**Kick-off: electric spreading drone for granules**

Our client, a farm-machinery brand, sells through dealers to growers and spraying contractors. It needs a multi-rotor drone that spreads fertiliser and seed where tractors can't go. We build it under contract, 20,000 a year. It is an upper-middle-priced machine: buyers compare cost per hectare, so cost matters, but a crash costs more.

**Work**
- Carry 50 kg of granules in at least 60 litres, and spread at least 80 kg a minute.
- Weigh 52 kg with its battery, without granules.
- Lift at least 1.5 times the take-off weight at full throttle. The structure must stand 1,880 N of lift, shared evenly.
- Stay up when one motor fails.
- Show the remaining load to within 1 kg.
- Survive a full-load landing at twice its weight.

**Handling**
- Take off from a 3.5 m square.
- Pack down without tools onto 1.5 m of a truck bed 2 m wide, and refuse to start unless locked for flight.
- Have its filling mouth no higher than 900 mm, so that one person can tip in a sack.
- Let the hopper lift out without tools, so that a liquid tank can follow. Two spray outlets stay on the craft.

**Surroundings**
Fertiliser dust, rain and a daily hose-down.

**Must fit**
The brand's existing battery: 52.2 V, 30 Ah, 345 A, 12.1 kg, 135 x 246 mm in plan. It slides in from above on two ribs 21.4 mm wide and 290.4 mm over their tips, and has its own sprung hooks. The brand's radars, cameras and positioning receivers are bought as sealed units.

**Our side**
We are a light-metal and plastics manufacturer. Very thick plastic sections come out of our moulds with voids. Skilled hand work is scarce, so nothing may depend on hand fitting, and pieces that differ little should share tooling.

**Design reasoning**

**1. What the brief asks of the structure**

The target take-off mass is 52 + 50 = 102 kg. My own sum of the pieces comes to about 59 kg, plus 2.8 kg of wiring, so I size for 112 kg, or 1,100 N. Full lift is 1,880 N, which is 470 N at each of four corners. Landing at twice the weight gives 2,200 N.

**2. Eight rotors in four stacked pairs**

- Four single rotors are simpler, but one dead motor leaves a corner without lift.
- Eight rotors in a flat ring survive that. With discs of this size, 1.42 m between neighbours puts the ring's radius at 1.42 / (2 sin 22.5°) = 1.86 m. The craft would then be 5.1 m across, against a 3.5 m square.
- Stacked pairs win. With one motor out, that corner and its opposite give about 235 N each and the others 470 N: 1,410 N of peak motor thrust against 1,100 N.

Blade tips run at 686 mm radius. Front and rear axes stand about 1.42 m apart, which leaves roughly 50 mm between discs. Open, the craft covers about 2.8 x 3.1 m.

**3. Arms that fold past each other**

An arm 750 mm long can't fold down from a front beam only 466 mm above the ground, so the arms fold sideways. On a level frame the front and rear arms would meet. The side beams therefore fall 11° toward the nose and the fold axes lean back 6°, so the front arm parks below the rear one. Each snaps into a TPU clip.

The arm is a 50 x 46 mm carbon tube. At the end of its root, 470 N x 0.668 m / 3,480 mm³ = 90 MPa. The same tube in aluminium would add about 0.24 kg an arm.

**4. A hinge that can't work loose**

Lift bends the joint by 470 x 0.75 = 353 N m. The two fork lugs, 73 mm apart, take this as 4.8 kN each, or about 98 MPa of shear in the 10 mm pin where its end is tapped M6. Gussets lead it straight to the tube socket.

A toggle handle draws the arm against a milled face. Spring washers of 3.5 kN/mm, set 0.6 mm short, pull with 2.1 kN. At 82 mm from the hinge that resists 172 N m, or 230 N sideways at the pod. The handle goes 2 mm past centre and a nylon keeper snaps over its tip. A proximity sensor reports an arm that is off its seat, but not a handle left unlatched.

**5. A frame of castings and extrusions**

A welded frame needs skilled labour and straightening. Instead, two die-cast cross beams from one die clamp to extruded side beams, with four M6 screws of class 10.9 at each joint. At 14 kN preload each screw holds about 2.8 kN by friction; I estimate a demand of 2.3 kN.

The landing loops are bent 28 mm tube, tied across by two 20 mm bars.

**6. Motors on fixed hollow axles**

Direct drive avoids eight gearboxes in dust. Hover asks about 10 N m of each motor; it is rated for 13 and gives 17 for short periods. Two sealed 6805 bearings carry each bell.

The axle stands still. The rear lower ones can therefore carry a spray lance, with the 10 mm hose and the lead running down through a 15 mm bore. A turning shaft would need a separate outrigger for each outlet.

**7. Blades moulded twice**

At 320,000 blades a year, hand-laid carbon is out. The root is 12 mm thick, which would leave voids in one shot, so a spar is moulded first and the same PA6-CF30 goes over it.

A blade of about 0.3 kg with its centre at 0.289 m pulls 0.3 x 0.289 x 209² = 3.8 kN at 2,000 rpm. Two clamp plates hold its M8 screw from both sides.

**8. Hopper, gate and disc**

The hopper is blown HDPE of about 70 litres. Its funnel lies square to the sloping frame so that it lifts out. Three pins drop into three 50 kg load cells; weight alone holds it down.

Two openings of about 40 cm² together feed a 300 mm disc. A motor directly above the disc would stand in the granules, so a belt sets it 115 mm aside.

| Drive | Needed | Available |
|---|---|---|
| Disc | 1.9 N m | 2.5 N m |
| Gate | 3 N m allowed | 2.5 x 96/36 = 6.7 N m before losses |

**9. Power and cables**

The controllers hold each motor to 42 A when all run: 8 x 42 = 336 A, which with about 8 A for everything else is still within the pack's 345 A. Each motor has a 70 A fuse. AWG6 trunks run in ducts along the side beams. AWG8 pairs lie as an open helix inside each arm tube, which gives slack for folding. Motor commands go by CAN, with a throttle line to each controller as standby.

**How the pieces are made**

- Die-cast A380: cross beams, leg sockets, tees, arm roots, motor mounts, stator carriers and bells. All need draft; machining is kept to seats, faces, slots and holes.
- Extruded 6061: side beams, weighing beams, battery rails and radar saddle, each of constant section, then sawn, drilled and, on the rails, notched.
- Turned: axles, stalks, caps, spacers and the disc shaft, with bearing seats cut in one chucking.
- Hardened 42CrMo4: hinge and latch pins headed and ground, handles investment-cast. The handle pins are turned from tempered bar.
- Stamped 7075: clamp and sole plates.
- Moulded: ASA for the weathered covers, PA6-GF30 for loaded shells, PA6-CF30 for the blades, acetal for the gate. Walls are mostly 2 to 2.5 mm. The TPU arm clips reach about 8 mm, and how to mould them without voids has to be worked out.
- Bought: carbon tubes, motor cores, bearings, radars, cameras, atomisers, servo, gear motor and battery.

**Assembly and service**

1. Screw the frame together; add rails, clips and load cells.
2. Build the landing gear and bolt it beneath.
3. Fit the beam boards, lay the trunks and hang the nose belly with its cameras and flight controller.
4. Bond tubes into roots and mounts on the bench; add controllers, harness and motors.
5. Hang the arms and join their ring lugs to the boards.
6. Fit blades, feet and lances, then close the pods, nose and tail, with peelable silicone in every seam. The tail belly comes after the arms, because it covers their pin screws.
7. Build the spreader, twist it onto the hopper, drop both in and slide in the battery.

An arm comes off once the covers at its end are open and its lugs, plugs, cable tie, pin and, at the rear, hose are undone. The disc comes off with an R-pin and a thumb nut.

**Check against the brief**

The model that follows lacks five things, which hold up its release: a pack confirmed for more current, lighter castings, a dowel or closer control of preload at each frame joint, a second sensor on each arm, and grommets that shut the cable ports.

- 60 litres: met, about 70 litres.
- 50 kg: missed until the brand confirms the higher current asked for below, since the limit is 17 kg till then; after that, to be tested. The lift that the pack can sustain, about 119 kg, is only 6% above the 112 kg at take-off, which leaves little for climbing and gusts.
- 80 kg a minute: to be tested; I expect about 100.
- 52 kg empty: missed, at about 62 kg. This costs flight time and is the first thing to work on. Thinner castings must be worked out, but 10 kg is as much as all eight motor cores: how much of it can the brand accept?
- 1.5 times take-off weight: missed. At 42 A a motor I estimate about 119 kg of lift for 112 kg of craft; the motors' peak of 190 kg would draw 8 x 77 = 616 A from a 345 A pack. For 1.5 x 112 = 168 kg, pack and connector must give 336 x (168 / 119)^1.5 = 564 A for some seconds, which the brand must confirm, and the controllers then lift their 42 A limit for as long; until then the flight controller must refuse more than 119 / 1.5 - 62 = 17 kg of granules.
- 1,880 N on the structure: to be tested. The pin has margin, at 98 MPa against about 500 in shear for the hardened steel. The tube's sum leaves out the screw holes in its top and bottom, which must be added and set against the maker's strength. The frame screws lack margin: a quarter less preload, usual when tightening by torque, leaves 2.1 kN against 2.3. Each joint needs a dowel or closer control of preload, neither of which is in the model yet.
- One motor out: to be tested. At full load I expect it to take nearly all of the pack's 345 A and to push the lone rotor at that corner past its rating, so the craft must land at once; how long that motor bears it has to be worked out. The flight controller must also open the gate and run the disc, to shed the 50 kg in half a minute.
- Load within 1 kg: to be tested. A full hopper bulges against the cable ducts and may hide 0.8 kg.
- Landing: to be tested. A one-corner landing puts about 770 N into the front crossbar.
- 3.5 m square: met, 3.1 m at most.
- Truck bed: met, about 1.1 x 1.65 m with the blades parked outward.
- Tool-free folding: met by handles and clips.
- Start lock: missed in part; the sensors see an arm off its seat, but not an unlatched handle. A second sensor on each arm must see the handle fully shut before the motors can start. Its seat beside the keeper, and a tight way for its lead into the arm tube, clear of the cables there, have to be worked out.
- Mouth height: met, 811 mm.
- Hopper removal and liquid: met. The hopper lifts out after its cable is unplugged, two atomisers stay on, and a capped port on each side awaits a tank, which must bring its own pump.
- Battery: drawn to fit, with 0.3 mm of play on each side of its ribs, but not shown until the tolerances of rails, spacers and frame are added up.
- Dust, rain and hose: missed. Boards are varnished, motors drain, and the bay seams, which would leak if left dry, are filled with the same peelable silicone as the pods'. But the bays' cable ports are open. They need split grommets with a hole for each cable, since lugs and plugs must pass first; the holes have to be worked out, also for the arms' cables, which bend at each fold.
- Volume and no hand fitting: not shown. The processes suit 20,000 a year, but cavities for 640,000 blade shots and jigs for 80,000 bonded arms have to be planned, as do aids for laying the cable helix and the silicone, which is hand work.
- Shared tooling: met. Both cross beams come from one die. The four leg sockets would each need their own, so one die with four cavities casts the set.
- Cost: not costed; pieces, tools and labour must be priced before release.

The blades are the other serious risk. In PA6-GF30 I would expect flutter near 2,450 rpm when it is damp, and near 2,000 when it is also warm, which is full speed. Both shots are therefore of a carbon-filled grade, which is stiffer but costs more. How far it lifts the flutter speed is not yet known, so the blades must pass a spin test, warm and damp, before any flight. The craft also has no stop button of its own: the remote stops the motors, and what stops them if its link fails must be settled first.

design.py (build123d, millimetres) builds the pieces and their assembly, and ends with product, the parts list, where each made piece names the folder of its shop programs. Its other words: bodies: what moves as one, the first standing still; joins: how the copies of a body hold; joints: a tree, each at 0 in the pose drawn; stops: copies that meet at the end of a range; couples: gears, screws, belts and cables; order: each copy with the way it comes from, and how far; show: about six seconds of the product at work; limbs: a latch, tab or flap that bends as part of its piece; carries: the load of its use; yearly: how many are made in a year; spec: the ratings, loads, sizes and flows of such a product; drives: what moves each axis; tools: tool points with their payload; balances: it walks, flies, swims or balances; harnesses: wires and cables with their ends, holds and runs, cut to length. Part 1 of 4:

FILE: design.py
"""Coaxial eight-rotor agricultural drone with its granule hopper and spreader. The nose points to -x."""

import math
from collections import defaultdict
from contextlib import contextmanager
from functools import cache

from build123d import *


def sin(a):
    return math.sin(math.radians(a))


def cos(a):
    return math.cos(math.radians(a))


def tan(a):
    return math.tan(math.radians(a))


def polar(r, a):
    return r * cos(a), r * sin(a)


def point(frame, *at):
    return tuple((frame * Pos(*at)).position)


def way(frame, *along):
    return tuple((Vector(point(frame, *along)) - frame.position).normalized())


SIDES = (1, -1)
X, Y, Z = (1, 0, 0), (0, 1, 0), (0, 0, 1)
NX, NY, NZ = (-1, 0, 0), (0, -1, 0), (0, 0, -1)
FLIP = Rot(180, 0, 0)
CUT = Mode.SUBTRACT
PITCH = {3: 0.5, 4: 0.7, 5: 0.8, 6: 1, 8: 1.25}
ROOT_R = 1.2  # in the inside corners of mouldings, about half a wall
SHUT_DRAFT = 3  # of open ends and steps, where a mould's halves shut on each other

# ---- Frame. FRAME runs along the side beams, which fall toward the nose.
FRAME_Z, FRAME_TILT = 524, 11
FRAME = Pos(0, 0, FRAME_Z) * Rot(0, -FRAME_TILT, 0)
SIDE_Y, SIDE_W, SIDE_H, SIDE_WEB = 170, 22, 76, 2
SIDE_MID, SIDE_OUT = SIDE_Y + SIDE_W / 2, SIDE_Y + SIDE_W
SIDE_ENDS = (-277, 327)
WEIGH_X, WEIGH_Z, WEIGH_H, WEIGH_PORT = (-218, 160), 16, 44, 8
CELL_X, CELL_HOLES, CELL_H = 60, 23, 16
FOOT_PIN, FOOT_REACH, FOOT_HOLE = 8, 34, 13  # the guide pin under each foot of the hopper
SHOULDER = 62  # the hopper's shoulder, over the frame's middle plane
DUCT_ENDS, DUCT_W, DUCT_H, DUCT_Z = (-130, 90), 18, 22, -26

# ---- Cross beams. Their x points away from the hopper, their z along the fold axes.
HINGE_TILT = 6
BEAM = {"front": Pos(point(FRAME, -305, 0, 0)) * Rot(0, HINGE_TILT, 180), "rear": Pos(point(FRAME, 355, 0, 0)) * Rot(0, HINGE_TILT, 0)}
BEAM_HALF, BEAM_X, BEAM_FLOOR = 32, 25, -28.5
HINGE_HALF, HINGE_FACE, THRUST_T = 31.45, 26, 1.5  # milled faces of the hinge boss; 0.1 of play in the fork
TONGUE_END, TONGUE_T, SHELF_END, SHELF_Y, SHELF_TOP = -116, 6.6, -99, 127, -26.5
TONGUE_SCREWS = {"front": [(-268, -24.5), (-258, 3), (-220, -24.5), (-202, -24.5)], "rear": [(318, 24.5), (308, -3), (270, 24.5), (252, 24.5)]}
FRAME_SLEEVE, CRUSH_SLEEVE, SLEEVE_LENGTH = (12, 6.4), (9, 5.3), 20.5  # each passes the outer web and clamps the inner one
BOARD_Z, BOARD_T = -21, 2
BOARD_SCREWS = [(x, s * 58) for x in (-2, 76) for s in SIDES]
BELLY_SCREWS = [(x, s * y) for x, y in ((0, 84), (62, 30)) for s in SIDES]
WING_SCREWS = [(-12.5, s * 128) for s in SIDES]
TRUNK_HOLE, SENSOR_HOLE, TIE_Y, TIE_Z = (145, -8), (150, 17), 116, (12, 26)
FRONT_DRAINS, DRAIN_D = [(-10, 116), (-12, 178)], 5  # on the low side of the front beam's tray and of its open hinge pockets

# ---- Arms. SEAT lies on the hinge's abutting face: x along the arm, y toward the side it folds to.
ARM_ANGLE, ARM_CANT = 60, 3
POD_ROLL = HINGE_TILT * sin(ARM_ANGLE)  # stands the pod upright on its leaning hinge
ARM_LENGTH = {"front": 750, "rear": 700}
FOLD, PARKED_BLADE, PARKED_AWAY = {"front": 116.4, "rear": 117.4}, 85, 45
SEAT = Pos(25, 211, 0) * Rot(0, 0, ARM_ANGLE)
HINGE, LATCH, PIN_D = (-13, 38), (-13, -44), 10
FORK_IN, FORK_OUT, ROOT_FLANGE, ROOT_END, ROOT_SCREW, ROOT_LAND = 33, 40, 7, 82, 62, 31
TUBE_D, TUBE_WALL, SOCKET_D = 50, 2, 50.2
WINDOW_D, WINDOW_Y, SENSOR_D, SENSOR_AT = 44, 1, 6.5, (-23, 21)
BULKHEAD_PORT, BULKHEAD_PORT_D = (-7, 4), 24
SLOT_AT, SLOT_D, SLOT_W = (9, -36), 50, 7
STRIKE_T, TOGGLE, TOGGLE_R, SPRING_STACK = 1.5, (-12, -2), 7, 11.4  # six conical washers in series, 12 long when free
HANDLE_X = ROOT_FLANGE + STRIKE_T + TOGGLE_R - TOGGLE[0]
HANDLE_W, HANDLE_TIP, LATCH_SWING, HANDLE_SWING = 22, (88, 5.5), 48.4, 51.3
KEEPER_X, KEEPER_T, KEEPER_HOOK, KEEPER_FLEX = HANDLE_X + HANDLE_TIP[0] + 0.8, 1.4, 2.1, 10
CLIP_X, CLIP_REACH, CLIP_W, CLIP_WALL, CLIP_SCREWS = {"front": -175, "rear": -240}, 75, 36, 7.8, (44, 74)

# ---- Pods. z is the rotor axis; NECK is the arm's axis where it enters the barrel.
NECK_X = -72
NECK = Pos(NECK_X, 0, 0) * Rot(0, -ARM_CANT, 0)
NECK_MOUTH, NECK_FLOOR, NECK_SCREW, NECK_PIN, NECK_R = -58, 16, -48, -15, 29
POD_R, POD_HALF, POD_WALL, POD_MOUTH, POD_CUFF = 78, 62, 2.2, 109.2, -83
POD_SEAL = (111.6, 103.6, 4)  # squeezed by a third between the covers and the upper stator carrier
MOUNT_HALF, MOUNT_Y, MOTOR_PCD, PILOT_D = 58, 32, 47, 30
POD_SCREWS = [(-45, -40), (36, 50.5)]
ESC_X, ESC_HALF, ESC_Y, ESC_SCREWS = (-34, 67), 46, 8, [(14, 36), (22, -38), (61, -36)]
PAD_X, PAD_SIZE, WEB_HALF = 36, (30, 56, 6), 3  # the pad is squeezed by a sixth
SLEEVE_X, SLEEVE_HALF, LAMP_W = (-95, 9), 35, 18

# ---- Motors, from the mount's face outward
CAN_D, STATOR_D, STATOR_BORE, STATOR_Z = 110, 100, 66, (12, 45)
AXLE_D, AXLE_FIT, AXLE_THREAD, AXLE_TOP = 25, 28, 20, 57.5
BEARING_D, BEARING_SEAT, BEARING_W, BEARING_Z = 37, 36.97, 7, (22, 51)  # 6805-2RS C3 in a P7 seat, which stays tight to 110 C
HUB_Z, BELL_Z, BELL_D, COLLAR_D = 18.5, 53, 130, 42
PLATE_Z, PLATE_T, PLATE_END = (65, 83.6), 4, 19
LEAD_R, STALK_D, STALK_BORE, STALK_END = 42, 22, 15, 122
STALK_GROOVE, STALK_SPANNER = (19.6, 112, 116), 102  # root diameter and ends; the pin spanner's holes

# ---- Lances and feet under the lower motors, which lean toward the hinge: height, middle, half length, half width
LANCE_NECK = [(94, 0, 14, 14), (108, 0, 14, 14)]
LANCE = [*LANCE_NECK, (130, -1, 15, 14), (158, -8, 21, 17), (186, -19, 29, 22), (214, -29, 36, 26), (242, -37, 40, 29), (270, -44, 40, 30), (298, -49, 36, 29), (326, -50, 27, 26)]
FOOT = [*LANCE_NECK, (122, -2, 17, 15), (137, -12, 27, 20), (152, -27, 34, 24), (168, -43, 35, 26), (186, -57, 32, 26), (206, -66, 29, 25), (226, -70, 26, 23), (246, -72, 18, 17)]
LANCE_WALL, LANCE_GRIP, LANCE_SLIT, NOZZLE_FLATS = 2, 118, 0.3, 34
EAR_SCREWS, LANCE_SCREWS, FOOT_SCREWS = [(s * 18.5, 106) for s in SIDES], [(-66, 254), (-14, 254)], [(-68, 214)]
NOZZLE_X, NOZZLE_Z, NOZZLE_D, NOZZLE_WAIST, NOZZLE_RIB, SPINDLE_END = -50, 274, 46, 38, 8, 57  # the last two from the atomiser's top
NOZZLE = Pos(NOZZLE_X, 0, NOZZLE_Z)

# ---- Blades: station, chord, thickness, pitch, leading edge ahead of the pivot, rise
PIVOT_R, BLADE_Z, BLADE_ROOT, BLADE_EYE, BLADE_FOLD = 42, 76, 12, 18, 111.5
BLADE_ROWS = [(30, 30, 11, 0, 15, 0), (50, 33, 11, 2, 16, 0), (75, 54, 11, 11, 23, 0), (110, 90, 10.8, 18, 34, 1), (155, 108, 10.2, 19, 39, 2), (220, 104, 9.2, 16, 37, 4),
              (300, 94, 8, 13, 33, 7), (400, 80, 6.4, 10, 28, 11), (500, 65, 4.8, 8, 22, 15), (580, 52, 3.4, 7, 16, 18), (620, 42, 2.6, 6.5, 10, 19), (644, 26, 2, 6, 0, 20)]
AEROFOIL, BLADE_LAND = [(0, 0), (0.04, 0.62), (0.13, 0.93), (0.26, 1), (0.5, 0.62), (0.76, 0.2), (1, 0)], 1  # shares of chord and thickness; the mass centre lies at 39%

# ---- Landing gear: the corners of a loop in its own leaning plane
LEG_D, LEG_WALL, LEG_BEND, LEG_SPLAY, FOOT_Y = 28, 2, 56, 9, 234
LOOP = {s: Pos(0, s * FOOT_Y, LEG_D / 2) * Rot(s * LEG_SPLAY, 0, 0) for s in SIDES}
LEG_X = {"front": 14, "rear": -62}
LEG_TOP = {end: (p[0], (p[2] - LEG_D / 2) / cos(LEG_SPLAY)) for end in BEAM for p in [point(BEAM[end], LEG_X[end], 0, -BEAM_HALF)]}
KNEE = {"front": (-350, 120), "rear": (426, 104)}
SKID = [(-320, 0), (-208, 0), (-108, 98), (185, 98), (283, 0), (392, 0)]
LEG_GAP, LEG_SOCKET, LEG_BOLT = 14, 80, 62
LEG_SCREWS = {"front": [(8, 141), (20, 194)], "rear": [(-90, 147), (-34, 146)]}
LEG_SEAT, GUSSET_DROP = {"front": BEAM_FLOOR, "rear": SHELF_TOP}, 52
TEE_AT, TEE_ANGLE, TEE_FLOOR, TEE_BOLT, BAR_D = {"front": 195, "rear": 345}, 8.8, 22, 36, 20

# ---- Hopper, 70 litres: the corners of its facets, which the blend radius lies outside of
HOPPER_BLEND, FUNNEL_BLEND, HOPPER_WALL, HOPPER_TOP = 20, 48, 2.5, 808
HOPPER_PLAN = [(141, 113), (96, 204), (-130, 204), (-237, 90)]
HOPPER_CROWN, CROWN_Z = [(124, 95), (89, 148), (-113, 148), (-204, 65)], 754
WAIST_Y = 102
WAIST = [(94, 86, -278), (80, WAIST_Y, -278), (-82, WAIST_Y, -246), (-130, WAIST_Y, -184), (-155, 76, -170)]  # in FRAME, at their lower ends
THROAT, THROAT_Z = [(72, 34), (34, 72), (-62, 72), (-90, 34)], 190
FUNNEL_PANEL = [(-96, 396), (-24, 396), (-24, 302), (-34, 302), (-88, 352)]
FLUTES, FLUTE_R, FLUTE_DEPTH = [(14, 432, 284), (56, 440, 280), (98, 368, 282)], 17, 6  # x, upper end, lower end
LID_PLAN = [(134, 99), (94, 158), (-117, 158), (-214, 70)]
LID_H, LID_GAP, LID_SPIGOT, GASKET_T, CATCH_X, CATCH_D, CATCH_PIN = 20, 3, 9, 4.5, (-178, 98), 6, 22
NECK_D, NECK_END = 130, 160

# ---- Spreader, from the underside of its deck
SPREADER_X, DECK_Z = 50, 118
SPREADER = Pos(SPREADER_X, 0, DECK_Z)
DECK_R, DECK_T, DECK_DROP, TAB_X, TAB_Y = 82, 3, -12.5, 58, -150
CASING_Y, SOCKET_R, GATE_ROOM, RIB_T, RIB_TOP, MOTOR_RIBS = -73, 67, 76, 2.2, 26, (10, 39)  # the socket's radius is that of the middle of its wall
MODULE, GATE_TEETH, PINION_TEETH, GATE_PORT, GATE_SWING = 1.5, 96, 36, 80, 85
PINION_ANGLE, BELT_ANGLE, BELT_SPAN, BELT_Z = -105, -78, 115, -20
PULLEY_ROOT, PULLEY_FLANGE, DRIVE_D, DRIVE_TOP = 30, 39, 56, 59
DRIVE_SCREWS = [polar(24, BELT_ANGLE + a) for a in (-90, 0, 90)]
PINION_AT, DRIVE_AT = polar(MODULE * (GATE_TEETH + PINION_TEETH) / 2, PINION_ANGLE), polar(BELT_SPAN, BELT_ANGLE)
CASING_SCREWS, SKIRT_SCREWS = [(s * 62, -130) for s in SIDES], [(s * 61, 61) for s in SIDES]
SERVO_SCREWS = [(PINION_AT[0] + s * 16, PINION_AT[1] - 12) for s in SIDES]
POST_SCREWS, POST_Z = [(-42, -83), (-42, -140), (-11, -140)], 37
LUG_Z, LUG_TURN, DISC_D, DISC_Z = 52, 16, 300, -56

# ---- Nose and tail: facet corners (x, half width, z) in the cross beam's frame
SHELL_BLEND, SHELL_WALL = 10, 2.2
COVER_BACK, COVER_BACK_HALF = -BEAM_X - 1, 121  # each cover's back wall comes down on the cross beam's rim
NOSE = [(-21, 112, 32), (95, 112, 32), (204, 60, 32), (2, 88, 108), (60, 88, 108), (-14, 88, -67), (80, 88, -67), (160, 50, -67)]
SNOUT = [(95, 112, 32), (204, 60, 32), (80, 101, 62), (201, 56, 57)]
BROW = [(84, 104, 44), (156, 62, 44), (58, 86, 106), (140, 54, 100)]
PEDESTAL = [(14, 56, 70), (122, 56, 70), (32, 42, 134), (102, 42, 134)]
TAIL = [(-21, 112, 32), (62, 112, 32), (104, 66, 32), (-19, 96, 56), (52, 96, 56), (86, 58, 56), (-17, 98, -60), (55, 98, -60), (84, 62, -60)]
WING = [(-17, 184, 32), (6, 184, 32), (40, 160, 32), (-16, 180, 38), (4, 180, 38), (36, 158, 38)]
KNUCKLE = [(-16.5, 60, 32), (57, 60, 32), (57, 182, 32), (4, 224, 32), (-16.5, 224, 32), (-15.5, 122, 66), (34, 122, 66), (34, 176, 66), (-2, 208, 66), (-15.5, 208, 66),
           (12, 108, -58), (52, 108, -58), (52, 180, -58), (2, 218, -58), (-8, 218, -58)]  # round each rear hinge
CHEEK = [(-90, 139, -90), (-20, 139, -90), (-90, 195.5, -90), (-20, 195.5, -90), (-87, 141, 42), (-87, 193.5, 42), (-58, 146, 62), (-58, 186, 62), (-6, 141, 60), (-6, 193, 60)]
CHEEK_EDGE, HOOD_Y, HOOD_Z = [(-104, -60), (-84, -78), (-44, -68), (-32.5, -54), (-27, 50)], 169, 46
NOSE_FLOOR, TAIL_FLOOR, RADAR_AT, RTK_AT = -77, -70, (67, 0, 144), (9, 152, 76)
TIP_SCREWS = {"front": [(190, s * 30) for s in SIDES], "rear": [(98, s * 26) for s in SIDES]}
PILOT_SCREWS, PILOT_Z = [(x, s * 36) for x in (103, 149) for s in SIDES], -45
DAMPER_D, DAMPER_H, LINK_AT, LINK_SCREWS = 4.8, 2.5, (8, -45), [(0, s * 13) for s in SIDES]
VISION_X, CAMERA_X, CAMERA_Z, PAYLOAD_PLUG = 40, 124, -116, (-4, 52)
BATTERY_X, BATTERY_Y, BATTERY_Z, RAIL_X, RAIL_Z, RAIL_GAP = (-170, -35), 123, (-92, 85), -140, (-150, 20), 16
BATTERY_STEPS, BATTERY_FOOT = [(-166, -52, 118, -130), (-157, -66, 112, -166), (-149, -72, 104, -194)], 14  # front, back, half width and lower end
RAIL_SCREWS, CONNECTOR_X, CONNECTOR_TOP = (-17, -69), BOARD_SCREWS[0][0], 72
RAIL_NOTCH, NOTCH_FLOOR, BAIL_X, BAIL_Y, BAIL_HOOK, BAIL_TRAVEL = (-4, 8), -12, (-149, -142), (133, 141), 5.5, 4.5  # the pack's latch
CONNECTOR_HALF, CONNECTOR_LEDGE, CONNECTOR_SEAL, CONTACTS = (12, 41), 61.8, (5, 3), (-30, -20, -10, 10, 20, 30)
PACK_VOLTS, FULL_VOLTS, PACK_AMPS = 52.2, 58.8, 345
MOTOR_AMPS, PHASE_AMPS = 54, 53  # one motor at its rated 13 N m; a loaded hover takes 34 and 39
SHARED_AMPS = 42  # with all eight running, the controllers hold each to its share of what the pack gives without end
TRUNK_AMPS = 2 * SHARED_AMPS + 3


# ---------------------------------------------------------------- features
def both_sides(half):
    """A counter-clockwise outline from its half on +y."""
    return [*half, *((x, -y) for x, y in half[::-1])]


def oblong(x0, x1, y0, y1):
    return [(x0, y0), (x1, y0), (x1, y1), (x0, y1)]


def outline(corners, radius=0, inset=0):
    """A sketch of a polygon with round corners, moved in by inset."""
    if sum(a[0] * b[1] - b[0] * a[1] for a, b in zip(corners, corners[1:] + corners[:1])) < 0:
        corners = corners[::-1]
    moved = []
    for a, b, c in zip(corners[-1:] + corners, corners, corners[1:] + corners[:1]):
        p, q = (Vector(b) - Vector(a)).normalized(), (Vector(c) - Vector(b)).normalized()
        moved.append((Vector(b) + Vector(Z).cross(p + q) * (inset / (1 + p.dot(q))), radius - math.copysign(1, p.cross(q).Z) * inset))
    with BuildSketch() as sketch:
        Polygon(*((at.X, at.Y) for at, _ in moved), align=None)
        for at, r in moved if radius else ():
            fillet(sketch.vertices().sort_by_distance(at)[0], r)
    return sketch.sketch.face()


def prism(corners, z0, z1, draft=0, radius=0, inset=0, on=Plane.XY):
    """An outline drawn from z0 to z1, narrowing by its draft."""
    ends = [on * Pos(0, 0, z) * outline(corners, radius, inset + abs(z - z0) * tan(draft)) for z in (z0, z1)]
    return Solid.make_loft([end.outer_wire() for end in ends], ruled=True)


def pad(*sizes, mode=Mode.ADD, **words):
    add(prism(*sizes, **words), mode=mode)


def pocket(*sizes, **words):
    pad(*sizes, mode=CUT, **words)


def rounded(solid, end, radius):
    """A prism with the edges of its lower (0) or upper (-1) end rounded."""
    return solid.fillet(radius, solid.edges().group_by(Axis.Z)[end])


def round_roots(builder, z, radius):
    """Rounds the inside corners in which the last feature meets the floor at z, always in the same order."""
    roots = [edge for edge in builder.edges(Select.LAST) if abs(edge.center().Z - z) < 0.001]
    fillet(sorted(roots, key=lambda edge: (edge.center().Y, edge.center().X)), radius)


def peg(at, d, z0, z1, draft=0, on=Plane.XY):
    """A round of d at z0, narrowing toward z1 by its draft."""
    base = Plane(on.from_local_coords((*at, z0)), on.x_dir, on.z_dir * math.copysign(1, z1 - z0))
    high = abs(z1 - z0)
    return Solid.make_cone(d / 2, d / 2 - high * tan(draft), high, base) if draft else Solid.make_cylinder(d / 2, high, base)


def bosses(spots, *sizes, mode=Mode.ADD, **words):
    add([peg(at, *sizes, **words) for at in spots], mode=mode)


def bores(*sizes, **words):
    bosses(*sizes, mode=CUT, **words)


CENTRE = [(0, 0)]
SIDE_VIEW = Plane(origin=(0, 0, 0), x_dir=X, z_dir=NY)


def turned(profile, mode=Mode.ADD):
    """Revolves a profile of (radius, z) about z."""
    revolve(SIDE_VIEW * outline(profile), Axis.Z, mode=mode)


def ring(outer, inner, z0, z1, edge=0):
    r, R = inner / 2, outer / 2
    return [(r, z0), (R - edge, z0), (R, z0 + edge), (R, z1 - edge), (R - edge, z1), (r, z1)] if edge else oblong(r, R, z0, z1)


def hole(at, along, d, depth):
    return {"at": tuple(at), "along": tuple(along), "d": d, "depth": depth}


def tapped(at, along, size, length):
    return {**hole(at, along, round(size - PITCH[size] + 0.01, 1), length + 3 * PITCH[size]), "tap": size, "tap_depth": length}


def reamed(at, along, d, depth):
    return {**hole(at, along, d - 0.2, depth), "ream": d}


def drill(holes):
    tools = []
    for h in holes:
        on = Plane(h["at"], z_dir=h["along"])
        tools += [peg((0, 0), h.get("ream", h["d"]), 0, h["depth"], on=on), Solid.make_cone(h["d"] / 2, 0, 0.3 * h["d"], on.offset(h["depth"]))]
    add(tools, mode=CUT)
    if threads := [peg((0, 0), h["tap"], 0, h["tap_depth"], on=Plane(h["at"], z_dir=h["along"])) for h in holes if "tap" in h]:
        add(threads, mode=CUT)


def faceted(corners, blend):
    """The convex body through the corners, grown by blend so that every edge is a round."""
    with BuildPart() as body:
        ConvexPolyhedron(corners)
        offset(amount=blend, kind=Kind.ARC)
    return body.part.solid()


def mirrored(corners):
    return [(x, s * y, z) for x, y, z in corners for s in SIDES]


def sector(r0, r1, middle, angle, radius):
    with BuildSketch() as sketch:
        Circle(r1)
        Circle(r0, mode=CUT)
        Polygon((0, 0), polar(2 * r1, middle - angle / 2), polar(2 * r1, middle + angle / 2), align=None, mode=Mode.INTERSECT)
        fillet([v for v in sketch.vertices() if abs(v.X * sin(middle) - v.Y * cos(middle)) > 0.99 * math.hypot(v.X, v.Y) * sin(angle / 2)], radius)
    return sketch.sketch.face()


def spur_gear(teeth, backlash=0.25):
    """Involute teeth at 20 degrees, one on +x."""
    pitch = MODULE * teeth / 2
    base, root, tip = pitch * cos(20), pitch - 1.25 * MODULE, pitch + MODULE

    def half(r):
        roll = math.acos(min(base / r, 1))
        return math.degrees((math.pi * MODULE - backlash) / (4 * pitch) + tan(20) - math.radians(20) - math.tan(roll) + roll)

    edges = []
    for a in (360 * k / teeth for k in range(teeth)):
        up, down = ([polar(r, a + s * half(r)) for r in (root, pitch, tip)] for s in (-1, 1))
        edges += [Edge.make_three_point_arc(*up), Edge.make_line(up[2], down[2]), Edge.make_three_point_arc(*down[::-1]), Edge.make_line(down[0], polar(root, a + 360 / teeth - half(root)))]
    return Face(Wire(edges))


# ---------------------------------------------------------------- frame
SEATS = {1: SEAT, -1: FLIP * SEAT}


def on_seat(x, y):
    return point(SEAT, x, y, 0)[:2]


def on_side_beam(end, x, z):
    return point(FRAME.inverse() * BEAM[end], x, 0, z)[::2]


WEIGH_SCREWS = [(u, WEIGH_Z + s * WEIGH_PORT) for u in WEIGH_X for s in SIDES]
CLIP_BOLTS = {end: [on_side_beam(end, CLIP_X[end], up * z) for z in CLIP_SCREWS] for end, up in (("front", 1), ("rear", -1))}
RAIL_BOLTS = [on_side_beam("rear", RAIL_X, z) for z in RAIL_SCREWS]
COUPLING_X, HOSE_CLIP_X, HOSE_CLIP_AT, HOSE_D = 62, 236, (11, 6.2), 10
BRANCH_CLIPS, PLUG_X, PLUG_AT = (-70, -160), -246, (23, -14)
SIDE_MITRE = FRAME_TILT + HINGE_TILT


def side_beam_section():
    with BuildSketch() as section:
        RectangleRounded(SIDE_W, SIDE_H, 2)
        RectangleRounded(SIDE_W - 2 * SIDE_WEB, 26, 1.5, mode=CUT)  # three cells, whose webs bear the bolts
        with Locations((0, 24.5), (0, -24.5)):
            RectangleRounded(SIDE_W - 2 * SIDE_WEB, 19, 1.5, mode=CUT)
    return section.sketch.face()


SLEEVED = {FRAME_SLEEVE: TONGUE_SCREWS["front"] + TONGUE_SCREWS["rear"], CRUSH_SLEEVE: WEIGH_SCREWS + RAIL_BOLTS}


def side_beam_holes(side):
    return [*(hole((u, side * SIDE_W / 2, w), (0, -side, 0), d, depth) for (outer, bore), spots in SLEEVED.items() for d, depth in ((outer + 0.1, 4), (bore, SIDE_W + 2)) for u, w in spots),
            hole((CELL_X, 0, SIDE_H / 2), NZ, FOOT_HOLE, 6),
            *(hole((u, SIDE_W / 2, w), NY, 4.5, SIDE_W + 2) for u, w in CLIP_BOLTS["front"] + CLIP_BOLTS["rear"]),
            *(tapped((u, 0, SIDE_H / 2), NZ, 4, 7) for u in (CELL_X - CELL_HOLES, CELL_X + CELL_HOLES, HOSE_CLIP_X, PLUG_X)),
            *(tapped((u, 0, -SIDE_H / 2), Z, 4, 7) for u in (COUPLING_X - 40, COUPLING_X - 28, *BRANCH_CLIPS))]


def side_beam(side):
    with BuildPart() as beam:
        extrude(Plane.YZ * side_beam_section(), 400, both=True)
        for u, keep in zip(SIDE_ENDS, (Keep.TOP, Keep.BOTTOM)):
            split(bisect_by=Plane((u, 0, 0), z_dir=(cos(SIDE_MITRE), 0, -sin(SIDE_MITRE))), keep=keep)
        drill(side_beam_holes(side))
    return beam.part


def make_right_side_beam():
    return side_beam(1)


def make_left_side_beam():
    return side_beam(-1)


def weighing_beam_section():
    with BuildSketch() as section:
        RectangleRounded(SIDE_W, WEIGH_H, 2)
        RectangleRounded(SIDE_W - 2 * SIDE_WEB, WEIGH_H - 8, 1.5, mode=CUT)
        with Locations((0, WEIGH_PORT), (0, -WEIGH_PORT)):
            Rectangle(SIDE_W - 2, 1.6)
            Circle(4.5)
            Circle(2.1, mode=CUT)
    return section.sketch.face()


WEIGHING_BEAM_HOLES = [
    *(tapped((s * SIDE_Y, 0, z), (-s, 0, 0), 5, 15) for s in SIDES for z in (WEIGH_PORT, -WEIGH_PORT)),
    *(tapped((s * CELL_HOLES, 0, WEIGH_H / 2), NZ, 4, 6) for s in SIDES),
    hole((0, 0, WEIGH_H / 2), NZ, FOOT_HOLE, FOOT_REACH - CELL_H + 3),
]


def make_weighing_beam():
    with BuildPart() as beam:
        extrude(Plane.YZ * weighing_beam_section(), SIDE_Y, both=True)
        drill(WEIGHING_BEAM_HOLES)
    return beam.part


def battery_rail_section():
    return outline([(15, 0), (-15, 0), (-15, -22), (-11, -22), (-11, -8.5), (11, -8.5), (11, -22), (15, -22)], 1)


BATTERY_RAIL_HOLES = [tapped((0, 0, z), NY, 5, 10.5) for z in RAIL_SCREWS]


def make_battery_rail():
    with BuildPart() as rail:
        extrude(Pos(0, 0, RAIL_Z[0]) * battery_rail_section(), RAIL_Z[1] - RAIL_Z[0])
        pocket(oblong(-20, 20, -30, NOTCH_FLOOR), *RAIL_NOTCH)  # the pack's latch clicks in here
        drill(BATTERY_RAIL_HOLES)
    return rail.part


def make_cable_duct():
    with BuildPart() as duct:
        with BuildSketch(Plane.YZ.offset(DUCT_ENDS[0])):
            RectangleRounded(DUCT_W, DUCT_H, 2)
            RectangleRounded(DUCT_W - 2, DUCT_H - 2, 1, mode=CUT)
        extrude(amount=DUCT_ENDS[1] - DUCT_ENDS[0])
    return duct.part


TONGUE_CUTTER, TONGUE_CUT_END = 20, -BEAM_X - 10.5
SEAT_OUTSIDE = [(-13, -48.5), (1.2, -44), (1.2, 34), (-13, 42)]
SENSOR_LAND = [(-25, -28), (-25, -18), (-35, -18), (-28, -28)]
SEAT_INSIDE = [(-23, -42.5), (-19, -35.3), (-12, -33.3), (-5.8, -38), (-5.8, 28)]  # solid behind the corner on which the arm bears


@cache
def cross_beam_casting():
    """An open tray with a hinge seat at each end; front and rear come from one die."""
    low, top = -BEAM_HALF, BEAM_HALF
    with BuildPart() as casting:
        pad(both_sides([(BEAM_X, 128), *(on_seat(*at) for at in SEAT_OUTSIDE), (-BEAM_X, 214)]), low, top, 0.6, 3)
        for s in SIDES:
            bosses([point(SEATS[s], *at, 0)[:2] for at in (HINGE, LATCH)], 21, low, top, 0.6)
            tongue = [(TONGUE_END, -TONGUE_T), (-21, -TONGUE_T), (-21, -0.3), (-33, -0.3), (-37, 1.2), (TONGUE_END, 1.2)]
            notch = prism([(-66, 12), (-65.5, top + 1), (TONGUE_END - 5, top + 1), (TONGUE_END - 5, 18), (-86, 18)], -200, 200, on=SIDE_VIEW)  # clears the weighing beam
            add(prism([(x, s * (SIDE_Y + y)) for x, y in tongue], low, top, 0.6, 2.5) - notch)
            pad(oblong(SHELF_END, -21, s * SHELF_Y, s * 166), low, SHELF_TOP, 2, 2)  # the leg's shelf spans from the tongue to a gusset
            loft([Plane.XY.offset(z) * outline(oblong(x, -21, s * (SHELF_Y + 2.8 - t), s * (SHELF_Y + 2.8 + t))) for z, x, t in ((SHELF_TOP, SHELF_END + 3, 2.3), (-14, SHELF_END + 5, 2.1), (16, -28, 1.6))], ruled=True)
        pocket(both_sides([(60, 108), (20, 108), (20, 130), *(on_seat(*at) for at in SEAT_INSIDE), (-10.8, 193), (-17, 181), (-17, 134), (-20, 104)]), BEAM_FLOOR, top + 1, -0.7, 2)
        for s in SIDES:  # a bulkhead closes each end into a triangle, which takes the arm's twist to the tongue
            pad([(x, s * (SIDE_Y + y)) for x, y in ((-22, -6.4), (50, 2.6), (50, 7.6), (-22, -1.4))], BEAM_FLOOR, top, 0.6)
            pad([(x, s * y) for x, y in (on_seat(*at) for at in SENSOR_LAND)], BEAM_FLOOR, top, 0.6)  # squares the bulkhead to the drill of the sensor's lead
            pocket([(-21.3, s * 192), (-15, s * 192), (-11.5, s * 209), (-21.3, s * 209)], low, top, 0.55, 3.3)  # cores the hinge's buttress
        pad(both_sides([(86, 68), (46, 68), (22, 104), (0, 104)]), low, BEAM_FLOOR, 0.6, 8)  # shelf for the board
        pad(both_sides([(28, 70), (24.4, 96), (24.4, 112), (20.6, 112), (20.6, 96), (17, 70)]), BEAM_FLOOR, -25, 3)
        for s in SIDES:  # the outer wall runs out in a ramp
            loft([Plane.XY.offset(z) * outline(oblong(22.5 - t, 22.5 + t, s * y, s * 111)) for z, t, y in ((BEAM_FLOOR, 2.2, 66), (-6, 1.9, 106))], ruled=True)
        bosses(BOARD_SCREWS, 10, BEAM_FLOOR, BOARD_Z, 3)
        bosses(BELLY_SCREWS, 10, BEAM_FLOOR, -25.5, 3)
        for x, y in WING_SCREWS:
            pad(oblong(-22, x, y - 2, y + 2), BEAM_FLOOR, top, 0.6)
        bosses(WING_SCREWS, 8.6, BEAM_FLOOR, top, 0.6)
        bores([point(seat, *at, 0)[:2] for seat in SEATS.values() for at in (HINGE, LATCH)], 9.4, top, low, 0.55)
    return casting.part


def tongue_bolts(end):
    return [point(BEAM[end].inverse() * FRAME, u, 0, w)[::2] for u, w in TONGUE_SCREWS[end]]


def cross_beam_holes(end):
    holes = [tapped((*at, BOARD_Z), NZ, 4, 13) for at in BOARD_SCREWS]
    holes += [tapped((*at, -BEAM_HALF), Z, 4, 8.5) for at in BELLY_SCREWS]
    holes += [tapped((*at, BEAM_HALF), NZ, 4, 10) for at in WING_SCREWS]
    for s, seat in SEATS.items():
        holes += [reamed((*point(seat, *at, 0)[:2], BEAM_HALF), NZ, PIN_D, 2 * BEAM_HALF + 4) for at in (HINGE, LATCH)]
        holes += [hole((x, s * y, -BEAM_HALF), Z, 5.5, LEG_SEAT[end] + BEAM_HALF + 2) for x, y in LEG_SCREWS[end]]
        holes += [hole((-BEAM_X - 0.5, s * y, z), X, d, 10) for (y, z), d in ((TRUNK_HOLE, 20), (SENSOR_HOLE, 15))]
        holes += [hole((BEAM_X, s * TIE_Y, z), NX, 4.5, 7) for z in TIE_Z]
        holes += [hole(point(seat, 0, SENSOR_AT[0], s * SENSOR_AT[1]), way(seat, *NX), SENSOR_D + 0.1, 44)]
        holes += [hole(point(seat, -8, BULKHEAD_PORT[0], s * BULKHEAD_PORT[1]), way(seat, *NX), BULKHEAD_PORT_D, 50)]
        holes += [hole((x, s * SIDE_Y, z), (0, -s, 0), FRAME_SLEEVE[1], 9) for x, z in tongue_bolts(end)]
        if end == "front":
            holes += [hole((x, s * y, -BEAM_HALF), Z, DRAIN_D, BEAM_FLOOR + BEAM_HALF + 2) for x, y in FRONT_DRAINS]
    return holes


def cross_beam(end):
    with BuildPart() as beam:
        add(cross_beam_casting())
        for s, seat in SEATS.items():
            pocket(oblong(0, 10, -60, 50), -40, 40, on=Plane(seat))  # abutting face
            bores([SLOT_AT], SLOT_D, -SLOT_W / 2, SLOT_W / 2, on=Plane(seat))  # the draw screw swings in this slot
            bores([(WINDOW_Y, 0)], WINDOW_D, 1, -8, on=Plane(seat * Plane.YZ.location))  # cable window
            for up in SIDES:  # seats of the thrust washers
                bores([HINGE], HINGE_FACE, up * HINGE_HALF, up * 40, on=Plane(seat))
            with BuildSketch():  # seat of the side beam
                with Locations(((TONGUE_END + TONGUE_CUT_END - 20) / 2, s * (SIDE_Y + TONGUE_CUTTER / 2))):
                    SlotCenterToCenter(TONGUE_CUT_END - TONGUE_END + 20, TONGUE_CUTTER)
            extrude(amount=40, both=True, mode=CUT)
        drill(cross_beam_holes(end))
    return beam.part


def make_front_cross_beam():
    return cross_beam("front")


def make_rear_cross_beam():
    return cross_beam("rear")


def make_arm_clip():
    """A cradle of 74 Shore D that holds the folded arm with about 75 N; x stands out from the side beam."""
    mouth = [(CLIP_REACH, -21.5), (CLIP_REACH + 12, -22), (CLIP_REACH + 26, -36), (CLIP_REACH + 45, -36)]
    with BuildPart() as clip:
        for top in (CLIP_W / 2, -CLIP_W / 2):
            pad([(0, 84), (0, 30), (47, 7), (60, 27), (5.5, 62), (5.5, 84)], 0, top, 0.6, 1.5)
            bosses([(CLIP_REACH, 0)], TUBE_D + 2 * CLIP_WALL, 0, top, 0.6)
        for top in (CLIP_W / 2, -CLIP_W / 2):
            pocket([(5.5, 54), (5.5, 33), (44, 14), (53, 25)], 0, top, -0.6, 2)
            bores([(CLIP_REACH, 0)], TUBE_D + 0.4, 0, top, -0.6)
            pocket(both_sides(mouth), 0, top, -0.6)
        add(clip_pins(), mode=CUT)
    return clip.part


def clip_pins():
    """The two bolt holes, and the way through the strut to the lower one."""
    return [*(peg((y, 0), 4.5, 7, -40, -1, on=Plane.YZ) for y in CLIP_SCREWS), prism(oblong(CLIP_SCREWS[0] - 4.5, CLIP_SCREWS[0] + 4.5, -4.5, 4.5), 8, 150, -1, 2, on=Plane.YZ)]


# ---------------------------------------------------------------- landing gear
def leg_frame(end, side):
    """z runs down the leg from the cross beam's underside, x points across to the other loop."""
    top, knee = (Vector(point(LOOP[side], x, 0, v)) for x, v in (LEG_TOP[end], KNEE[end]))
    down, inward = (knee - top).normalized(), Vector(0, -side, 0)
    return Plane(top, inward - down * inward.dot(down), down).location


def loop_corners():
    ends = [point(LOOP[1].inverse() * leg_frame(end, 1), 0, 0, LEG_GAP) for end in BEAM]
    return [ends[0], *((x, 0, v) for x, v in (KNEE["front"], *SKID, KNEE["rear"])), ends[1]]


def landing_loop_holes():
    holes = []
    for end in BEAM:
        leg = LOOP[1].inverse() * leg_frame(end, 1)
        across = Vector(way(leg, *Z)).cross(Vector(Y))
        holes += [hole(Vector(point(leg, 0, 0, z)) - across * LEG_D / 2, across, d, LEG_D + 2) for z, d in ((LEG_BOLT, 6.3), (TEE_AT[end], 5.3))]
    return holes


def make_landing_loop():
    with BuildPart() as loop:
        with BuildLine() as path:
            FilletPolyline(*loop_corners(), radius=LEG_BEND)
        start, second = (Vector(at) for at in loop_corners()[:2])
        with BuildSketch(Plane(start, Y, second - start)):
            Circle(LEG_D / 2)
            Circle(LEG_D / 2 - LEG_WALL, mode=CUT)
        sweep(path=path.wire())
        drill(landing_loop_holes())
    return loop.part


def socket_flange(end, side):
    """The cross beam's underside as the leg socket sees it, with the two screws' places on it."""
    under = Plane(leg_frame(end, side).inverse() * BEAM[end] * Pos(0, 0, -BEAM_HALF))
    return under, [(x, y * (side if end == "rear" else -side)) for x, y in LEG_SCREWS[end]]


def leg_socket_casting(end, side):
    """All four come from one die with four cavities."""
    under, screws = socket_flange(end, side)
    a, b = (Vector(*tuple(under.from_local_coords((*at, -3.5)))[:2]) for at in screws)
    along = (b - a).normalized()
    across = Vector(Z).cross(along)
    corners = [a - along * 7 + across * 7, a - along * 7 - across * 7, across * -22, b + along * 7 - across * 7, b + along * 7 + across * 7, across * 22]
    with BuildPart() as casting:
        pad([(c.X, c.Y) for c in corners], -20, 26, 1.5, 6, -0.6)
        split(bisect_by=under.offset(-7), keep=Keep.TOP)
        bosses(CENTRE, 38, -20, LEG_SOCKET, 1)
        for screw in (a, b):  # gussets that blend the flange into the tube
            toward = Plane((0, 0, 0), screw, Z)
            loft([toward.offset(z) * outline(oblong(10, reach, -half, half), 1.5) for z, reach, half in ((-12, screw.length + 6.4, 4.4), (16, screw.length + 4, 3.9), (GUSSET_DROP, 17, 2.2))], ruled=True)
        split(bisect_by=under, keep=Keep.BOTTOM)
        bores(CENTRE, 27.4, LEG_SOCKET, LEG_GAP, 1)
        bores(CENTRE, 24.4, LEG_GAP, -20, 1)
    return casting.part


def leg_socket_holes(end, side):
    under, screws = socket_flange(end, side)
    return [*(tapped(under.from_local_coords(at), -under.z_dir, 5, 8.8) for at in screws), hole((0, -18.5, LEG_BOLT), Y, 5.5, 39)]


def leg_socket(end, side):
    with BuildPart() as socket:
        add(leg_socket_casting(end, side))
        bores(CENTRE, LEG_D + 0.2, LEG_GAP, LEG_SOCKET)
        drill(leg_socket_holes(end, side))
    return socket.part


def make_front_right_socket():
    return leg_socket("front", 1)


def make_front_left_socket():
    return leg_socket("front", -1)


def make_rear_right_socket():
    return leg_socket("rear", 1)


def make_rear_left_socket():
    return leg_socket("rear", -1)


TEE_BRANCH, TEE_END = Rot(0, TEE_ANGLE, 0), 48
TEE_BOLTS = [(0, 0), polar(TEE_BOLT, -TEE_ANGLE)]


def tee_cores(reach=3):
    """The room for the leg, and the lead hole for the crossbar."""
    return peg((0, 0), LEG_D + 0.1, -19.5, 19 + reach, -0.55), prism(oblong(-8.4, 8.4, -12.3, 1.9), 16.5, TEE_END + reach, -1, 7, on=Plane.YZ)


def crossbar_tee_casting():
    branch = Plane(TEE_BRANCH * Plane.YZ.location)
    with BuildPart() as casting:
        bosses(CENTRE, 35, -19, 19)
        bosses(CENTRE, 27, 0, TEE_END, on=branch)
        for s in SIDES:
            for at, high in zip(TEE_BOLTS, (18, 14)):
                bosses([at], 12, 0, s * high, 2, on=SIDE_VIEW)
            for face in (Plane.XY.offset(19), Plane((0, 0, -19), z_dir=NZ), branch.offset(TEE_END)):  # draft on the three mouths
                split(bisect_by=Plane(face.origin - face.z_dir * 0.1, z_dir=face.z_dir + Vector(0, s * tan(1), 0)), keep=Keep.BOTTOM)
        add(tee_cores(), mode=CUT)
    return casting.part


CROSSBAR_TEE_HOLES = [hole(point(TEE_BRANCH, TEE_END, 0, 0), way(TEE_BRANCH, *NX), BAR_D + 0.5, TEE_END - TEE_FLOOR), *(hole((x, 18, z), NY, 4.5, 38) for x, z in TEE_BOLTS)]


def make_crossbar_tee():
    with BuildPart() as tee:
        add(crossbar_tee_casting())
        drill(CROSSBAR_TEE_HOLES)
    return tee.part


def bar_end(end):
    return point(leg_frame(end, 1), 0, 0, TEE_AT[end])


def bar_half(end):
    return math.floor(2 * (bar_end(end)[1] - TEE_FLOOR - 0.2)) / 2


RADAR_BOLT = 34


def crossbar_holes(end):
    holes = [hole((-BAR_D / 2, s * (bar_end(end)[1] - TEE_BOLT), 0), X, 4.5, BAR_D + 2) for s in SIDES]
    if end == "rear":
        plumb = Vector(way(bar_frame(end).inverse(), *NZ))
        holes += [hole(Vector(0, s * RADAR_BOLT, 0) - plumb * BAR_D / 2, plumb, 6.1, BAR_D + 2) for s in SIDES]
    return holes


def bar_frame(end):
    x, _, z = bar_end(end)
    bolt = Vector(way(leg_frame(end, 1), *Y))
    return Plane((x, 0, z), bolt, bolt.cross(Vector(Y))).location


def crossbar(end):
    with BuildPart() as bar:
        with BuildSketch(Plane.XZ):
            Circle(BAR_D / 2)
            Circle(BAR_D / 2 - 1.5, mode=CUT)
        extrude(amount=bar_half(end), both=True)
        drill(crossbar_holes(end))
    return bar.part


def make_front_crossbar():
    return crossbar("front")


def make_rear_crossbar():
    return crossbar("rear")


SADDLE_H, SADDLE_HALF = 26, 45


def radar_saddle_section():
    with BuildSketch() as section:
        add(outline([(-12, -4), (-20, -SADDLE_H), (20, -SADDLE_H), (12, -4)], 1))
        Circle(BAR_D / 2, mode=CUT)
        add(outline([(-12, -13), (-16, -SADDLE_H + 3), (16, -SADDLE_H + 3), (12, -13)], 1.5), mode=CUT)
    return section.sketch.face()


RADAR_SADDLE_HOLES = [hole((s * RADAR_BOLT, 0, -SADDLE_H), Z, 6.1, 19) for s in SIDES]


def make_radar_saddle():
    with BuildPart() as saddle:
        extrude(Plane.YZ * radar_saddle_section(), SADDLE_HALF, both=True)
        drill(RADAR_SADDLE_HOLES)
    return saddle.part


# ---------------------------------------------------------------- arms
ROOT_PARTING = -0.6
LUG_STAY = 38  # the angle of each hinge lug's gusset round the socket


def arm_root_casting():
    """Flange, fork and tube socket, drawn along the arm."""
    with BuildPart() as casting:
        pad(both_sides([(50, FORK_OUT + 0.8), (-18, FORK_OUT + 0.8), (-52, 15)]), ROOT_PARTING, ROOT_FLANGE, 2, 1.5, on=Plane.YZ)
        bosses(CENTRE, 60, ROOT_FLANGE, ROOT_END, 1, on=Plane.YZ)
        for s in SIDES:
            loft([Plane.YZ.offset(x) * outline(oblong(12, y, s * 7 - t, s * 7 + t)) for x, y, t in ((ROOT_FLANGE, 47, 2.4), (ROOT_END - 8, 31, 1.2))], ruled=True)  # rib on the hinge side
            for y, root in ((-12, 2.2), (12, 2.4)):  # gussets that carry the lift
                loft([Plane.YZ.offset(x) * outline(oblong(y - t, y + t, *sorted((s * 12, s * z)))) for x, z, t in ((ROOT_FLANGE, 39.5, root), (52, 27.5, 1.3))], ruled=True)
            loft([Plane.YZ.offset(x) * Rot(0, 0, s * LUG_STAY) * outline(oblong(26, r, -t, t)) for x, r, t in ((ROOT_FLANGE, 61, 2), (64, 28.5, 1.3))], ruled=True)  # takes the lug's pull straight to the socket
            loft([Plane.YZ.offset(x) * outline(oblong(y, -20, s * 13.5 - t, s * 13.5 + t)) for x, y, t in ((ROOT_FLANGE, -49, 2), (40, -27, 1.3))], ruled=True)
            loft([Plane.YZ.offset(x) * outline(oblong(-t, t, *sorted((s * 26, s * z)))) for x, z, t in ((ROOT_FLANGE, 31.5, 5.4), (ROOT_SCREW + 7, 30.9, 4.8))], ruled=True)  # land for the tube's screw
            with BuildSketch(Plane.XY.offset(s * 37)) as lug:
                with Locations(HINGE):
                    Circle(11.5)
                Polygon((ROOT_PARTING, 19), (ROOT_PARTING, 49.9), (HINGE[0] - 0.4, HINGE[1] + 11.49), (HINGE[0] - 5, HINGE[1] - 10.3), align=None)
            wedge = prism([(ROOT_PARTING, s * (FORK_IN - 0.6)), (ROOT_PARTING, s * (FORK_OUT + 0.6)), (-26, s * (FORK_OUT + 0.3)), (-26, s * (FORK_IN - 0.3))], -60, 0, on=SIDE_VIEW)
            add(extrude(amount=8, both=True, mode=Mode.PRIVATE) & wedge)
        bores(CENTRE, 49.4, ROOT_END, ROOT_FLANGE, 0.8, on=Plane.YZ)
        bores(CENTRE, 44, ROOT_FLANGE, ROOT_PARTING, 4, on=Plane.YZ)
        pocket(oblong(-60, LATCH[1] + 3.4, -SLOT_W / 2, SLOT_W / 2), ROOT_FLANGE, ROOT_PARTING, 2, 2, on=Plane.YZ)
    return casting.part


ARM_ROOT_HOLES = [reamed((*HINGE, FORK_OUT), NZ, PIN_D, 2 * FORK_OUT + 3), *(tapped((ROOT_SCREW, 0, s * ROOT_LAND), (0, 0, -s), 5, 8.5) for s in SIDES)]


def make_arm_root():
    with BuildPart() as root:
        add(arm_root_casting())
        pocket(oblong(-30, 0, -60, 60), -FORK_IN, FORK_IN)
        for s in SIDES:
            pocket(oblong(-30, ROOT_FLANGE + 1, -60, 60), s * FORK_OUT, s * 50)
        bores(CENTRE, SOCKET_D, ROOT_FLANGE, ROOT_END, on=Plane.YZ)
        drill(ARM_ROOT_HOLES)
    return root.part


def latch_handle_casting():
    """The nose bears on the strike plate 2 mm past the draw screw's line. The disc springs, set 0.6 short, pull with 2.1 kN and so keep the toe on the arm with 4 N m."""
    (end, back), half = HANDLE_TIP, HANDLE_W / 2
    with BuildPart() as casting:
        pad([(-12, -7), (0, -8.5), (10, -4), (26, 7), (50, 8), (67, 14), (78, back), (end, back), (end, back + 4), (80, back + 4), (68.5, 18.5), (49, 12), (22, 12), (9, 7), (0, 8.5), (-12, 3.5)], -half, half, 0, 1)
        bosses(CENTRE, 18, -half, half)
        bosses([TOGGLE], 2 * TOGGLE_R, -half, half)
        bosses([(68, -LATCH[1] - TUBE_D / 2 - 3)], 6, -half, half)  # toe
        bores(CENTRE, 9, -half, half)
    return casting.part


LATCH_HANDLE_HOLES = [reamed((0, 0, HANDLE_W / 2), NZ, PIN_D, HANDLE_W + 4)]
HANDLE_SLOT, HANDLE_SLOT_END = 14.6, 24


def make_latch_handle():
    with BuildPart() as handle:
        add(latch_handle_casting())
        pocket(oblong(-20, HANDLE_SLOT_END, -12, 16), -HANDLE_SLOT / 2, HANDLE_SLOT / 2)
        drill(LATCH_HANDLE_HOLES)
    return handle.part


STRIKE = both_sides([(-31, 11.2), (-51.5, 11.2), (-51.5, SLOT_W / 2), (LATCH[1] + 4, SLOT_W / 2)])


def make_strike_plate():
    with BuildPart() as plate:
        pad(STRIKE, 0, STRIKE_T, 0, 1.5)
    return plate.part

def make_handle_keeper():
    """The safety catch: its finger snaps over the shut handle's tip, and a thumb bends it back."""
    x, under = KEEPER_X, LATCH[1] + HANDLE_TIP[1] - 0.2
    with BuildPart() as keeper:
        bosses(CENTRE, TUBE_D + 4, x, x + 12, 1, on=Plane.YZ)
        pad(oblong(under - 12, -20, -7, 7), x, x + KEEPER_T, 0, 3, on=Plane.YZ)
        pad([(x, under), (x - KEEPER_HOOK, under), (x - KEEPER_HOOK, under - 0.8), (x, under - 4.5)], -6, 6)
        bores(CENTRE, TUBE_D + 0.1, x, x + 12, -0.7, on=Plane.YZ)
    return keeper.part


PIN_FIT = PIN_D - 0.05


def headed_pin(length):
    return [(0, -3), (7.4, -3), (8, -2.4), (8, 0), (PIN_FIT / 2, 0), (PIN_FIT / 2, length - 0.6), (PIN_FIT / 2 - 0.6, length), (0, length)]


LATCH_PIN, DRIVER_SLOT = headed_pin(BEAM_HALF + 14), {"w": 1.6, "from": -3, "to": -1.5}
LATCH_PIN_HOLES = [tapped((-PIN_D / 2, 0, BEAM_HALF), X, 6, 13)]


def make_latch_pin():
    """Its head sets the cross thread's height, and the slot its direction."""
    with BuildPart() as pin:
        turned(LATCH_PIN)
        pocket(oblong(-9, 9, -DRIVER_SLOT["w"] / 2, DRIVER_SLOT["w"] / 2), DRIVER_SLOT["from"], DRIVER_SLOT["to"])
        drill(LATCH_PIN_HOLES)
    return pin.part


HANDLE_PIN_D = PIN_D - 0.15  # free in the hardened handle; the springs take up the play
HANDLE_PIN = [(0, -HANDLE_W / 2), (HANDLE_PIN_D / 2, -HANDLE_W / 2), *ring(HANDLE_PIN_D, 0, 0, HANDLE_W / 2, 0.5)[3:]]
HANDLE_PIN_FLAT, HANDLE_PIN_HOLES = 4, [hole((PIN_D / 2, 0, 0), NX, 6.1, PIN_D + 2)]


def make_handle_pin():
    with BuildPart() as pin:
        turned(HANDLE_PIN)
        pocket(oblong(HANDLE_PIN_FLAT, 6, -6, 6), -HANDLE_SLOT / 2, HANDLE_SLOT / 2)  # seat of the draw screw's head
        drill(HANDLE_PIN_HOLES)
    return pin.part


PIN_LENGTH = 2 * FORK_OUT - 0.3
HINGE_PIN = headed_pin(PIN_LENGTH)
HINGE_PIN_HOLES = [tapped((0, 0, PIN_LENGTH), NZ, 6, 13)]


def make_hinge_pin():
    with BuildPart() as pin:
        turned(HINGE_PIN)
        drill(HINGE_PIN_HOLES)
    return pin.part


NECK_VIEW = Plane(NECK * Plane.YZ.location)
MOTOR_SCREWS = [polar(MOTOR_PCD / 2, 45 + 90 * k) for k in range(4)]


def mount_core(reach=0):
    """The room in the tube socket, with the cable passage behind it."""
    return peg((0, 0), 47.4, NECK_FLOOR, NECK_MOUTH - reach, -0.8, on=NECK_VIEW) + peg((0, 0), 44, NECK_FLOOR, 30, 3, on=NECK_VIEW)


def motor_mount_casting():
    """A frame with a motor seat above and below, closed by the web that cools both controllers."""
    high = MOUNT_HALF + 1.3
    with BuildPart() as casting:
        bosses(CENTRE, 2 * NECK_R, NECK_MOUTH, 23, on=NECK_VIEW)
        for s in SIDES:
            pad(both_sides([(-45, 51.5), (44, 51.5), (44, high), (-52, high)]), 0, -s * MOUNT_Y, 1.5, 2.5, on=SIDE_VIEW)
            pad(both_sides([(68, 40), (28, 44), (24, 55), (-12, 55), (8, 38)]), 0, -s * WEB_HALF, 3, 2, on=SIDE_VIEW)
            bosses([(x, s * z) for x, z in POD_SCREWS], 8, 0, -s * MOUNT_Y, 1.5, on=SIDE_VIEW)
            bosses([(x, s * z) for x, z in ESC_SCREWS], 7.5, 0, -s * ESC_Y, 3, on=SIDE_VIEW)
            bosses([point(NECK, NECK_SCREW, 0, 0)[::2]], 12, -s * 20, -s * (SLEEVE_HALF - 2), 3, on=SIDE_VIEW)
        add(mount_core(1), mode=CUT)
    return casting.part


MOTOR_MOUNT_HOLES = [h for s in SIDES for h in (
    *(tapped((*at, s * MOUNT_HALF), (0, 0, -s), 5, 8.5) for at in MOTOR_SCREWS),
    *(tapped((x, s * MOUNT_Y, s * z), (0, -s, 0), 3, 8) for x, z in POD_SCREWS),
    *(tapped((x, s * ESC_Y, s * z), (0, -s, 0), 3, 12.5) for x, z in ESC_SCREWS),
    tapped(point(NECK, NECK_SCREW, s * (SLEEVE_HALF - 2), 0), (0, -s, 0), 4, 10))] + [hole(point(NECK, NECK_PIN, NECK_R, 0), NY, 4, 6)]


def make_motor_mount():
    with BuildPart() as mount:
        add(motor_mount_casting())
        for s in SIDES:
            pocket(oblong(-60, 60, -40, 40), s * MOUNT_HALF, s * 65)
            bores(CENTRE, PILOT_D, s * MOUNT_HALF, s * 42)
        bores(CENTRE, SOCKET_D, NECK_MOUTH, NECK_FLOOR, on=NECK_VIEW)
        drill(MOTOR_MOUNT_HOLES)
    return mount.part


def barrel(inset, half):
    with BuildPart() as body:
        with BuildSketch(Plane.XZ) as section:
            with BuildLine():
                belly = ThreePointArc((72 - inset, -44 + 0.4 * inset), (POD_R - inset, 0), (72 - inset, 44 - 0.4 * inset))
                Polyline(belly @ 1, (61 - 0.6 * inset, half), (0, half), (0, -half), (61 - 0.6 * inset, -half), belly @ 0)
            make_face()
            if inset:
                fillet(section.vertices().group_by(Axis.X)[1], 3)
        revolve(axis=Axis.Z)
        for s in SIDES:  # draft on the flat ends
            split(bisect_by=Plane((0, 0, s * half), z_dir=(0, tan(0.6), s)), keep=Keep.BOTTOM)
    return body.part.solid()


def sleeve_body(inset, x0, x1):
    edge = SLEEVE_HALF * (1 - tan(1.5))
    with BuildPart() as body:
        pad([(SLEEVE_HALF, -edge), (SLEEVE_HALF, edge), (-SLEEVE_HALF, 2 * SLEEVE_HALF - edge), (-SLEEVE_HALF, edge - 2 * SLEEVE_HALF)], x0, x1, 0, 14, inset, on=Plane.YZ)
    return body.part.solid()


def arm_opening():
    return sleeve_body(-1.2, -90, -56)


def pod_mouths(reach):
    return [peg((0, 0), POD_MOUTH, s * (MOUNT_HALF - 1), s * (POD_HALF + reach)) for s in SIDES]


def make_pod_cover():
    with BuildPart() as cover:
        add(barrel(0, POD_HALF))
        add(sleeve_body(-1.2 - POD_WALL, POD_CUFF - 1, -56) & prism(oblong(POD_CUFF, -50, -45, 45), 0, -45, SHUT_DRAFT, on=SIDE_VIEW))  # cuff round the ribbed sleeve
        add(barrel(POD_WALL, POD_HALF - POD_WALL) - [peg(at, 11, -MOUNT_Y, -POD_R, -1, on=SIDE_VIEW) for at in POD_SCREWS], mode=CUT)
        add(pod_mouths(1), mode=CUT)
        split(bisect_by=SIDE_VIEW, keep=Keep.BOTTOM)
        add(arm_opening(), mode=CUT)
        bores(POD_SCREWS, 7, -MOUNT_Y - 2, -POD_R, -1, on=SIDE_VIEW)
        bores(POD_SCREWS, 3.4, -MOUNT_Y, -MOUNT_Y - 2, on=SIDE_VIEW)
    return cover.part


def make_pod_seal():
    with BuildPart() as seal:
        turned(ring(*POD_SEAL[:2], 0, POD_SEAL[2]))
    return seal.part


def make_ribbed_sleeve():
    with BuildPart() as sleeve:
        add(sleeve_body(0, SLEEVE_X[0] - 1, SLEEVE_X[1] + 1))
        pad(oblong(*SLEEVE_X, -40, 40), 0, -40, SHUT_DRAFT, on=SIDE_VIEW, mode=Mode.INTERSECT)
        add(sleeve_body(2, SLEEVE_X[0] - 1, SLEEVE_X[1] + 1), mode=CUT)
        for x in (-66, -58, -38, -30, -22, -14):
            pad(oblong(x - 1.2, x + 1.2, -20, 20), -SLEEVE_HALF, -SLEEVE_HALF - 1.6, 12, on=SIDE_VIEW)
        bores([(NECK_SCREW, 0)], 4.5, -30, -40, on=SIDE_VIEW)
    return sleeve.part


BUNG_X, BUNG_T, BUNG_HOLES = -40, 10, {"wires": ((0, -8), 18), "hose": ((0, 11), HOSE_D)}


def make_tube_bung():
    """Holds the harness, and in a rear arm the hose, clear of the tube's end."""
    with BuildPart() as bung:
        bosses(CENTRE, TUBE_D - 2 * TUBE_WALL, 0, BUNG_T)
        for at, d in BUNG_HOLES.values():
            bores([at], d, 0, BUNG_T)
    return bung.part


def make_thermal_pad():
    with BuildPart() as gap_pad:
        with BuildSketch():
            RectangleRounded(*PAD_SIZE[:2], 3)
        extrude(amount=PAD_SIZE[2])
    return gap_pad.part


# ---------------------------------------------------------------- motors and propellers
CARRIER_FLOOR, CARRIER_BOSS, LEAD_SLOT = 4, 17, oblong(-12, 12, LEAD_R - 4.5, LEAD_R + 4.5)
